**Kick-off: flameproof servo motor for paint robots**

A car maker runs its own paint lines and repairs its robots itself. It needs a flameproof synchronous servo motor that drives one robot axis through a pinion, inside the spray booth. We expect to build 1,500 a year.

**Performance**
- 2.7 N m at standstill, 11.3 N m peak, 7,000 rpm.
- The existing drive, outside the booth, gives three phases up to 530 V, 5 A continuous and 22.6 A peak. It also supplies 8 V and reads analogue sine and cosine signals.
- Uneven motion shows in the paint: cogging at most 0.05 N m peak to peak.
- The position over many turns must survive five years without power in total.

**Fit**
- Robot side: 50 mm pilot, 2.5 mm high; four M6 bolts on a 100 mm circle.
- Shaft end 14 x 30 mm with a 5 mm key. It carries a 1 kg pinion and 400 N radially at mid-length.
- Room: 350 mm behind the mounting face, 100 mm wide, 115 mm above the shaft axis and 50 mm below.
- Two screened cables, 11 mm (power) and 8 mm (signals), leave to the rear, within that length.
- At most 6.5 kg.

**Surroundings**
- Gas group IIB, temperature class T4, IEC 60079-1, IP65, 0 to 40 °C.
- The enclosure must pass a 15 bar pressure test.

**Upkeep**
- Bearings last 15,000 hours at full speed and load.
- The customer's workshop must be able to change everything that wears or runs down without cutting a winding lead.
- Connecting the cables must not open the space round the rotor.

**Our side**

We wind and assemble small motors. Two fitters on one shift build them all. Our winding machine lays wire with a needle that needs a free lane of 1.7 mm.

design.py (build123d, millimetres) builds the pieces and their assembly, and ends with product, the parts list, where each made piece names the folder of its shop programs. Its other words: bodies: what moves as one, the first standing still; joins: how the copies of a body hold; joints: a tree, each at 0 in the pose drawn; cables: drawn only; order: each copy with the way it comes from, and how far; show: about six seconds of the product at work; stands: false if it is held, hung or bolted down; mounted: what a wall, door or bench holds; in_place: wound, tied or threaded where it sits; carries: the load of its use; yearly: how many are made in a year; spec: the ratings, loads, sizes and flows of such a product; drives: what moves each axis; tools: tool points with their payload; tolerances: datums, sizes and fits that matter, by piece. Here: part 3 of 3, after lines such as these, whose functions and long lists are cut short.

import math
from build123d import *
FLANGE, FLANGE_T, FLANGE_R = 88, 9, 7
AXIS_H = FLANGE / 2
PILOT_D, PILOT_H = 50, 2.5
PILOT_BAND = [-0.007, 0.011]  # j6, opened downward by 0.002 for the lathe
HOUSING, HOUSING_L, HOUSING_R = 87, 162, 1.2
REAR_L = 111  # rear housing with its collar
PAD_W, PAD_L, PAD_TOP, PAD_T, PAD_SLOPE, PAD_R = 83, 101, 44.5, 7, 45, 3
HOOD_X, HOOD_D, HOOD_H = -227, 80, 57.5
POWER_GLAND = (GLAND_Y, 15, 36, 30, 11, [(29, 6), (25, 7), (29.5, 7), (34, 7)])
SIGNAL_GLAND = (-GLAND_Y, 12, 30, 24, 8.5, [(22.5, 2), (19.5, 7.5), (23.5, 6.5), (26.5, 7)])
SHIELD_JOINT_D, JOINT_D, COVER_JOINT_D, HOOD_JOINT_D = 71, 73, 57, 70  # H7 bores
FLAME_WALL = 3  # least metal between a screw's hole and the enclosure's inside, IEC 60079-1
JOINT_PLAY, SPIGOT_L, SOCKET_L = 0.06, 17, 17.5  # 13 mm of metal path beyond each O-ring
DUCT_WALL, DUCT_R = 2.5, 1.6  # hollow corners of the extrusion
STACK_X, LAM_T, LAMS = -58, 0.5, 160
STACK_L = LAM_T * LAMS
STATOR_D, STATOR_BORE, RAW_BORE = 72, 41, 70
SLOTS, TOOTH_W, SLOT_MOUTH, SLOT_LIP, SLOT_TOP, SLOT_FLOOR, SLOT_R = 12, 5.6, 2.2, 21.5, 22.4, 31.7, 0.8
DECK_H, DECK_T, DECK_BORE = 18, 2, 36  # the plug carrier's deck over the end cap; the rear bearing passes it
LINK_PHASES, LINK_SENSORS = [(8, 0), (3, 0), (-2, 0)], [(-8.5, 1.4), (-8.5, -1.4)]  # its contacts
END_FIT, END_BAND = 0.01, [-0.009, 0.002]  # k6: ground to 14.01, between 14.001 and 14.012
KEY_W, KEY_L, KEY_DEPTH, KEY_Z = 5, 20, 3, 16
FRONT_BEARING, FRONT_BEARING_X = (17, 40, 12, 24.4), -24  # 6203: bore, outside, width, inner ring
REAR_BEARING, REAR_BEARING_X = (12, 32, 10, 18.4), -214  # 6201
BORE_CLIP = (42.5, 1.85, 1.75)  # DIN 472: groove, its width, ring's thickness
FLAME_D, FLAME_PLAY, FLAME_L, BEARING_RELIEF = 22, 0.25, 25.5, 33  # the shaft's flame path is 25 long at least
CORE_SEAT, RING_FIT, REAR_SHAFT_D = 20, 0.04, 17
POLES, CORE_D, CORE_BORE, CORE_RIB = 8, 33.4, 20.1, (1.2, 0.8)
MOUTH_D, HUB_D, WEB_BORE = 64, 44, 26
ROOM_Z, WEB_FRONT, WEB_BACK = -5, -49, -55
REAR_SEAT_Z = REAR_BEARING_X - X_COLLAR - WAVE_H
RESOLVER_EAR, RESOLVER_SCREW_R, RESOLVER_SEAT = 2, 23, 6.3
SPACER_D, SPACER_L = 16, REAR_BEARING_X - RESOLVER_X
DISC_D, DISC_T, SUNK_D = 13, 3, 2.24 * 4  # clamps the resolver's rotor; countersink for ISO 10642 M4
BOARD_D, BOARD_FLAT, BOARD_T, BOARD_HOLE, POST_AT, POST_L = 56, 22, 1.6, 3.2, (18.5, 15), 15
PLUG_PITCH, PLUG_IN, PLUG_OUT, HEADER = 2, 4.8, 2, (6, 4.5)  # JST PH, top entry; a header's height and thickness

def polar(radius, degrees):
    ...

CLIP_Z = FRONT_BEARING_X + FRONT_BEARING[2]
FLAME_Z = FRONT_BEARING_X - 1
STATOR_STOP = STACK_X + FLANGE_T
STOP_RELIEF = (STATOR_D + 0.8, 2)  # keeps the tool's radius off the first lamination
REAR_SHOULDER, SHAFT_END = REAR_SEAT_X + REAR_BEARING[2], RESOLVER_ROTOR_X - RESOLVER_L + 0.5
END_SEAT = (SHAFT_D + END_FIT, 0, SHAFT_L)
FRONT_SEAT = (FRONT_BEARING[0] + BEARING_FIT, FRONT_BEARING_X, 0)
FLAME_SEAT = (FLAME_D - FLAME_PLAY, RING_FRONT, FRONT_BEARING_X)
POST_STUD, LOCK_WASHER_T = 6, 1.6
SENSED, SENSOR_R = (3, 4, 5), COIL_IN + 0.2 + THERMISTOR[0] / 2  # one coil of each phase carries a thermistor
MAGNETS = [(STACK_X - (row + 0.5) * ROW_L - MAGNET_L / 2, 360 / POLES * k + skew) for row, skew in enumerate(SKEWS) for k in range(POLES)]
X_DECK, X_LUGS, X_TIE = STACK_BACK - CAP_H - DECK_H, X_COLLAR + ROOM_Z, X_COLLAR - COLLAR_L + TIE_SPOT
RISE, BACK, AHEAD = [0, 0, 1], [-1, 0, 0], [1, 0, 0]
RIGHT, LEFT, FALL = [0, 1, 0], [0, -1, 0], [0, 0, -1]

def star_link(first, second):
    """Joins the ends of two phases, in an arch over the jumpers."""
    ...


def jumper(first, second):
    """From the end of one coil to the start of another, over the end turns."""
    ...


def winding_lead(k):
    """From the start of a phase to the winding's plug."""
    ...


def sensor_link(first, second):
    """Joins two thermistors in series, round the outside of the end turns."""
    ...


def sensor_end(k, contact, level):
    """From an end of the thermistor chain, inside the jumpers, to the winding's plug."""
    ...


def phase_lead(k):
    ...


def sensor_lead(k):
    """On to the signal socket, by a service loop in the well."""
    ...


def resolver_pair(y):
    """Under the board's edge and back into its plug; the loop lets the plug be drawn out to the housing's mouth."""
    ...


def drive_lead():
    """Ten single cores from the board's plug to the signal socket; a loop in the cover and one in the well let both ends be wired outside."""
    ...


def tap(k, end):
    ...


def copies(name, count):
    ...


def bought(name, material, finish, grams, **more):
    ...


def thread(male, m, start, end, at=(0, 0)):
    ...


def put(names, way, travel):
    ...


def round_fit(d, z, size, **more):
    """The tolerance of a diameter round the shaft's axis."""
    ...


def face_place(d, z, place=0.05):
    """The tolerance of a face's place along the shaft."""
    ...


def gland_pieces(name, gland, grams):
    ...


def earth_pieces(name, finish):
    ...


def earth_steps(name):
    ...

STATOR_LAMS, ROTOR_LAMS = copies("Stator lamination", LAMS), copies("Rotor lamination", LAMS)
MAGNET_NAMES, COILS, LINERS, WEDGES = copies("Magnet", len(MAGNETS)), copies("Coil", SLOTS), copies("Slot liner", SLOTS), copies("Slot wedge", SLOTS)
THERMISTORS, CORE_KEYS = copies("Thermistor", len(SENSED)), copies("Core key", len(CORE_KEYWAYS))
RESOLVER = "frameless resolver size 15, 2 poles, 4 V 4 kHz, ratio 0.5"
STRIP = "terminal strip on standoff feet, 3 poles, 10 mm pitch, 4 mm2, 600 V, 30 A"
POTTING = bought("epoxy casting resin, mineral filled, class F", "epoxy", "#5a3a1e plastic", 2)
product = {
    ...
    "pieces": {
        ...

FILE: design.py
        "Hood screw": {"bought": "ISO4762 M5x12", "finish": "blackened steel"},
        "Cover screw": bought("low head socket screw DIN 7984 M4 x 10", "steel", "blackened steel", 1.5, threads=[thread(True, 4, 0, -10)]),
        "Rotor screw": bought("countersunk socket screw ISO 10642 M4 x 12, self-locking by a nylon patch, DIN 267-28", "steel", "blackened steel", 1.5,
                              threads=[thread(True, 4, (4 - SUNK_D) / 2, -12)]),
        "Resolver rotor": bought(RESOLVER, "steel and copper", "steel", 22),
        "Resolver stator": bought(RESOLVER, "steel and copper", "aluminium", 55),
        "Resolver washer": {"bought": "ISO7089 M3"},
        "Resolver screw": {"bought": "ISO4762 M3x8"},
        "Standoff": bought("male-female hexagon standoff M3 x 15 + 6, 5.5 across flats, brass", "brass", "brass", 3.34,
                           threads=[thread(True, 3, -0.75, -POST_STUD), thread(False, 3, POST_L, POST_L - POST_STUD)]),
        "Board screw": {"bought": "ISO7045 M3x6"},
        "Drive header": bought("JST PH header, 10 ways, top entry, 2 A, 105 C", "pa6", "white plastic", 0.7),
        "Drive plug": bought("JST PH plug, 10 ways, 2 A, 105 C", "pa6", "white plastic", 0.6),
        "Resolver header": bought("JST PH header, 6 ways, top entry, 2 A, 105 C", "pa6", "white plastic", 0.45),
        "Resolver plug": bought("JST PH plug, 6 ways, 2 A, 105 C", "pa6", "white plastic", 0.4),
        "Service header": bought("JST PH header, 2 ways, top entry, 2 A, 105 C", "pa6", "white plastic", 0.2),
        "Cell holder": bought("clip-in holder for a half AA cell, with solder pins", "pa6", "black plastic", 3),
        "Cell": bought("lithium primary cell ER14250, high-temperature type for 125 C, 3.6 V, 0.9 Ah", "nickel steel can with filling", "#6a3d9a plastic", 10),
        "Power potting": POTTING,
        "Signal potting": POTTING,
        "Carrier screw": {"bought": "ISO4762 M3x8"},
        "Terminal strip housing": bought(STRIP, "pa6", "white plastic", 4.5),
        "Terminal strip clamps": bought(STRIP, "brass", "brass", 7.1),
        "Strip screw": {"bought": "TAPPING 2.9x16"},
        "Signal socket": bought("keyed panel socket, 12 ways, 3 mm pitch, crimp contacts, 5 A", "pa6", "black plastic", 4),
        "Socket screw": {"bought": "TAPPING 2.9x9.5"},
        **earth_pieces("Outer", "black paint"),
        **earth_pieces("Inner", "nickel"),
        **gland_pieces("Power", POWER_GLAND, 150),
        **gland_pieces("Signal", SIGNAL_GLAND, 90),
    },
    "bodies": {
        "frame": ["Stator housing-1"],
        "rotor": ["Shaft-1", *ROTOR_LAMS, *copies("Balance ring", 2), *MAGNET_NAMES, "Bandage-1", "Key-1", *CORE_KEYS, "Resolver key-1",
                  "Front bearing inner-1", "Rear bearing inner-1", "Shaft circlip-1", "Resolver spacer-1", "Resolver rotor-1", "Clamp disc-1", "Rotor screw-1"],
    },
    "joins": [
        # both stacks are bonded by their baking varnish
        *[[a, b, "glue"] for stack in (STATOR_LAMS, ROTOR_LAMS) for a, b in zip(stack, stack[1:])],
        # the stator is shrunk into the heated housing, with retaining compound: a press fit
        *[[lamination, "Stator housing-1", "press"] for lamination in STATOR_LAMS[round(STOP_RELIEF[1] / LAM_T):]],
        # the impregnating resin bonds caps, liners, wedges, coils and stack all over: one join each
        ["End cap-1", STATOR_LAMS[0], "glue"], ["End cap-2", STATOR_LAMS[-1], "glue"],
        *[[coil_name, "End cap-1", "glue"] for coil_name in COILS],
        *[[liner_name, STATOR_LAMS[LAMS // 2], "glue"] for liner_name in LINERS],
        *[[wedge_name, liner_name, "glue"] for wedge_name, liner_name in zip(WEDGES, LINERS)],
        *[[name, COILS[k], "glue"] for name, k in zip(THERMISTORS, SENSED)],
        ["Plug carrier-1", "End cap-2", "glue"],
        # retaining compound bonds the core to its seat and its rings, and takes up the play of its keys
        *[[ring, "Shaft-1", "press"] for ring in copies("Balance ring", 2)],
        *[[lamination, "Shaft-1", "glue"] for lamination in ROTOR_LAMS],
        [ROTOR_LAMS[0], "Balance ring-1", "glue"], [ROTOR_LAMS[-1], "Balance ring-2", "glue"],
        # each magnet is bonded to the forty laminations under it, between two ribs, and at its ends: listed end to end from ring to ring
        *[[a, b, "glue"] for a, b in zip(["Balance ring-1"] * POLES + MAGNET_NAMES, MAGNET_NAMES + ["Balance ring-2"] * POLES)],
        *[["Bandage-1", name, "glue"] for name in MAGNET_NAMES],
        *[[key, "Shaft-1", "press"] for key in ("Key-1", *CORE_KEYS, "Resolver key-1")],
        ["Shaft seal-1", "Front shield-1", "press"],  # its rubber rim is oversize, and drawn at the bore's size
        ["Front bearing inner-1", "Shaft-1", "press"], ["Rear bearing inner-1", "Shaft-1", "press"],
        # the dowels are m6 in H7, and drawn at size
        ["Dowel-1", "Front shield-1", "press"], ["Dowel-2", "Rear housing-1", "press"],
        # bolts, screws in metal, standoffs, bushings and glands are set with thread locker, unless a patch or washer locks them: no join
        *[[name, "Feedback board-1", "solder"] for name in ("Drive header-1", "Resolver header-1", "Service header-1", "Cell holder-1")],
        ["Drive plug-1", "Drive header-1", "press"], ["Resolver plug-1", "Resolver header-1", "press"],  # friction latches
        ["Cell-1", "Cell holder-1", "snap"],
        ["Power potting-1", "Lead bushing-1", "glue"], ["Signal potting-1", "Lead bushing-2", "glue"],
        ["Side label-1", "Stator housing-1", "glue"], ["Rating plate-1", "Stator housing-1", "glue"],
    ],
    "joints": [{"name": "shaft", "type": "hinge", "on": "frame", "moves": "rotor", "at": [0, 0, AXIS_H], "axis": [1, 0, 0]}],
    "drives": [{"joint": "shaft", "by": ["Coil-1", "Magnet-1"], "rated": 2.7, "peak": 11.3, "speed": 42000, "brake": False}],
    "tools": [{"on": "Shaft-1", "at": [KEY_Z, 0, AXIS_H], "payload_kg": 1}],
    # Power: the drive in its cabinet (750 V DC bus) gives three phases, up to 530 V, 5 A continuous and 22.6 A peak. They enter by the larger gland
    #   and end on the strip (30 A); three 1.5 mm2 leads run on through their bushing to the winding's socket (25 A), and from its plug to the
    #   star-connected winding, four coils a phase. Earth ends on the inner clamp, and the screens in the glands.
    # Feedback supply: 8 V, 20 mA from the drive, by the smaller gland and the signal socket; the board makes 5 V from it.
    #   Without it the 3.6 V cell keeps the turn counter going on about 6 uA, for over ten years.
    #   While that cell is changed, a service cell on the two-way header feeds the counter; each cell has its diode.
    # Resolver: 4 V, 4 kHz excitation, sine and cosine, in three pairs to the board and on by the ten cores to the socket and the drive's feedback input.
    # Thermistors: one in each phase, in series, by the winding's plug to the signal socket and the drive's temperature input.
    # There is no brake, fan or stop button: the drive removes torque.
    # Each twisted pair, and the ten cores that are potted apart, are drawn as one cable; the machine's two cables, which close the glands, are left out
    "cables": [
        *[jumper(tap(k, True), tap(k + 3, False)) for k in range(SLOTS - 3)],
        *[star_link(tap(k, True), tap(k + 1, True)) for k in (SLOTS - 3, SLOTS - 2)],
        *[lead(k) for lead in (winding_lead, phase_lead) for k in range(3)],
        *[sensor_link(*pair) for pair in zip(SENSED, SENSED[1:])],
        sensor_end(SENSED[0], LINK_SENSORS[0], None), sensor_end(SENSED[-1], LINK_SENSORS[1], X_DECK + DECK_T + 9),
        *[sensor_lead(k) for k in range(2)],
        *[resolver_pair(2 * PLUG_PITCH * k) for k in (-1, 0, 1)],
        drive_lead(),
    ],
    "order": [
        {"put": ["Stator housing-1"]},
        {"group": "stator", "steps": [
            {"put": STATOR_LAMS[:1]},
            *[put(lamination, BACK, 5) for lamination in STATOR_LAMS[1:]],
            put(LINERS, BACK, 100),
            put("End cap-1", AHEAD, 15), put("End cap-2", BACK, 15),
            {"put": COILS, "in_place": "wound"},
            put(WEDGES, AHEAD, 100),
            put(THERMISTORS, BACK, 15),
            put("Plug carrier-1", BACK, 15), put("Winding plug-1", BACK, 15), put(copies("Plug screw", 2), BACK, 25)]},
        put("@stator", BACK, 130),  # into the housing at 180 C, the front cap's notch over the rib
        {"group": "rotor", "steps": [
            {"put": ["Shaft-1"]},
            put("Balance ring-1", BACK, 185),
            put(CORE_KEYS, RIGHT, 15),
            *[put(lamination, BACK, 180) for lamination in ROTOR_LAMS],
            put("Balance ring-2", BACK, 100),
            *[put(name, [0, *polar(1, turn)], 10) for name, (_, turn) in zip(MAGNET_NAMES, MAGNETS)],
            {"put": ["Bandage-1"], "in_place": "wound"},
            put(["Rear bearing inner-1", "Rear bearing outer-1"], BACK, 35),
            put("Resolver spacer-1", BACK, 25),
            put("Resolver key-1", RIGHT, 15)]},

        {"group": "drive end", "steps": [
            {"put": ["Front shield-1"]},
            put(["Front bearing inner-1", "Front bearing outer-1"], AHEAD, 30),
            put("Bore circlip-1", AHEAD, 20),
            put(["Shield O-ring-1", "Dowel-1", *copies("Thread insert", 4)], BACK, 45),
            put("@rotor", BACK, 85),
            put("Shaft circlip-1", AHEAD, 45)]},
        put("@drive end", AHEAD, 230),
        # each bushing is potted on the bench, standing on a silicone plug that shuts its bore and spaces its leads; their ends stay free until it is screwed in
        *[{"group": f"{name} bushing", "steps": [{"put": [f"Lead bushing-{k}"]}, {"put": [f"{name} potting-1"], "in_place": "poured"}]}
          for k, name in ((1, "Power"), (2, "Signal"))],
        {"group": "rear end", "steps": [
            {"put": ["Rear housing-1"]},
            put(["Housing O-ring-1", "Dowel-2"], AHEAD, 25),
            put("Wave washer-1", AHEAD, 65),
            put("@Power bushing", RISE, 35), put("@Signal bushing", RISE, 35),
            put("Winding socket-1", AHEAD, 35), put(copies("Lug screw", 2), AHEAD, 35)]},
        put("@rear end", BACK, 90),  # spigot and dowel guide the socket onto the winding's plug
        *[step for k in range(1, 5) for step in (
            {"group": f"tie {k}", "steps": [{"put": [f"Tie washer-{k}"]}, put(f"Tie bolt-{k}", BACK, 185)]}, put(f"@tie {k}", BACK, 285))],
        put("Shaft seal-1", AHEAD, 45),
        put(["Resolver rotor-1", "Resolver stator-1"], BACK, 65),
        put(["Clamp disc-1", *copies("Resolver washer", 2)], BACK, 60),
        put(["Rotor screw-1", *copies("Resolver screw", 2)], BACK, 65),
        put(copies("Standoff", 4), BACK, 65),  # the zero is trimmed before this, with the resolver's plug on the test set
        {"group": "board", "steps": [
            {"put": ["Feedback board-1"]},
            put(["Drive header-1", "Resolver header-1", "Service header-1", "Cell holder-1"], BACK, 10)]},
        put("@board", BACK, 45),
        put(copies("Board screw", 4), BACK, 50),
        put("Resolver plug-1", BACK, 45),
        put("Cell-1", BACK, 40),
        put("Drive plug-1", BACK, 45),
        {"group": "cover", "steps": [{"put": ["Rear cover-1"]}, put("Cover O-ring-1", AHEAD, 20)]},
        put("@cover", BACK, 25),
        put(copies("Cover screw", 4), BACK, 15),
        put("Hood O-ring-1", RISE, 20),
        {"group": "terminals", "steps": [
            {"put": ["Terminal carrier-1"]},
            put(["Terminal strip housing-1", "Terminal strip clamps-1"], RISE, 15),
            put(copies("Strip screw", 2), RISE, 30)]},
        put("@terminals", RISE, 20),
        put("Signal socket-1", RISE, 25),  # wired beforehand on its service loop
        put([*copies("Carrier screw", 2), *copies("Socket screw", 2)], RISE, 25),
        *earth_steps("Inner"),
        {"group": "hood", "steps": [
            {"put": ["Hood-1"]},
            *[put([f"{name} gland {part}-1" for part in ("body", "nut", "seal")], BACK, 15) for name in ("Power", "Signal")]]},
        put("@hood", RISE, 40),
        put(["Hood screw-1", "Hood screw-4"], RISE, 70),
        *[{"put": [name], "path": [[0, 0, 14], [0, side * 15, 0]]} for name, side in (("Hood screw-2", 1), ("Hood screw-3", -1))],
        *earth_steps("Outer"),
        put("Side label-1", [0, -1, 0], 10), put(["Rating plate-1", "Key-1"], [0, 1, 0], 10),
    ],
    "show": [{"move": {"shaft": 90}, "seconds": 1}, {"move": {"shaft": -90}, "seconds": 1}, {"move": {"shaft": 1440}, "seconds": 4, "steady": True}],
    # flame paths, stator seat, pilot and shaft end, and the faces that set the resolver's halves and the wave washer's height
    "tolerances": {
        "Stator housing": {"features": [round_fit(SHIELD_JOINT_D, -SOCKET_L / 2, "H7"), round_fit(JOINT_D, SOCKET_L / 2 - HOUSING_L, "H7"),
                                        round_fit(STATOR_D, STATOR_STOP - STACK_L / 2, "H7"), face_place(HOUSING - DUCT_WALL, -HOUSING_L)]},
        "Front shield": {"features": [round_fit(FLAME_D, FLAME_Z - FLAME_L / 2, "H7", position=0.025, ra=1.6), round_fit(PILOT_D, PILOT_H / 2, PILOT_BAND),
                                      face_place((FRONT_BEARING[1] + BORE_CLIP[0]) / 2, CLIP_Z + BORE_CLIP[1])]},
        "Rear housing": {"datums": [[0, JOINT_D / 2 + FLAME_WALL, 0], [0, (JOINT_D - JOINT_PLAY) / 2, SPIGOT_L / 2]],
                         "features": [round_fit(COVER_JOINT_D, SOCKET_L / 2 - REAR_L, "H7"), face_place(2 * RESOLVER_SCREW_R, WEB_BACK),
                                      face_place((WEB_BORE + REAR_BEARING[1]) / 2, REAR_SEAT_Z)]},
        "Shaft": {"datums": [[0, FLAME_SEAT[0] / 2 - 1, FRONT_BEARING_X], [0, FRONT_SEAT[0] / 2, FRONT_BEARING_X + FRONT_BEARING[2] / 2]],
                  "features": [round_fit(FLAME_SEAT[0], FLAME_Z - FLAME_L / 2, "h6", position=0.012, ra=0.8), round_fit(END_SEAT[0], KEY_Z, END_BAND),
                               face_place((REAR_BEARING[0] + REAR_SHAFT_D) / 2, REAR_SHOULDER)]},
        "Resolver spacer": {"features": [face_place(SPACER_D - 2, SPACER_L, 0.03)]},
    },
    "carries": [{"on": ["Shaft-1"], "newtons": 400}],
    "stands": False,
    "mounted": ["Front shield-1"],
    "spec": {
        "size": [None, FLANGE, AXIS_H + PAD_TOP + HOOD_H], "grams": 5500, "volts": 530, "ip": 65,
        "mates": [["Front shield-1", "PCD 100"]],
        "loads": [{"joint": "shaft", "newton_metres": 11.3}, {"in": "Stator housing-1", "bar": 15}],
    },
}
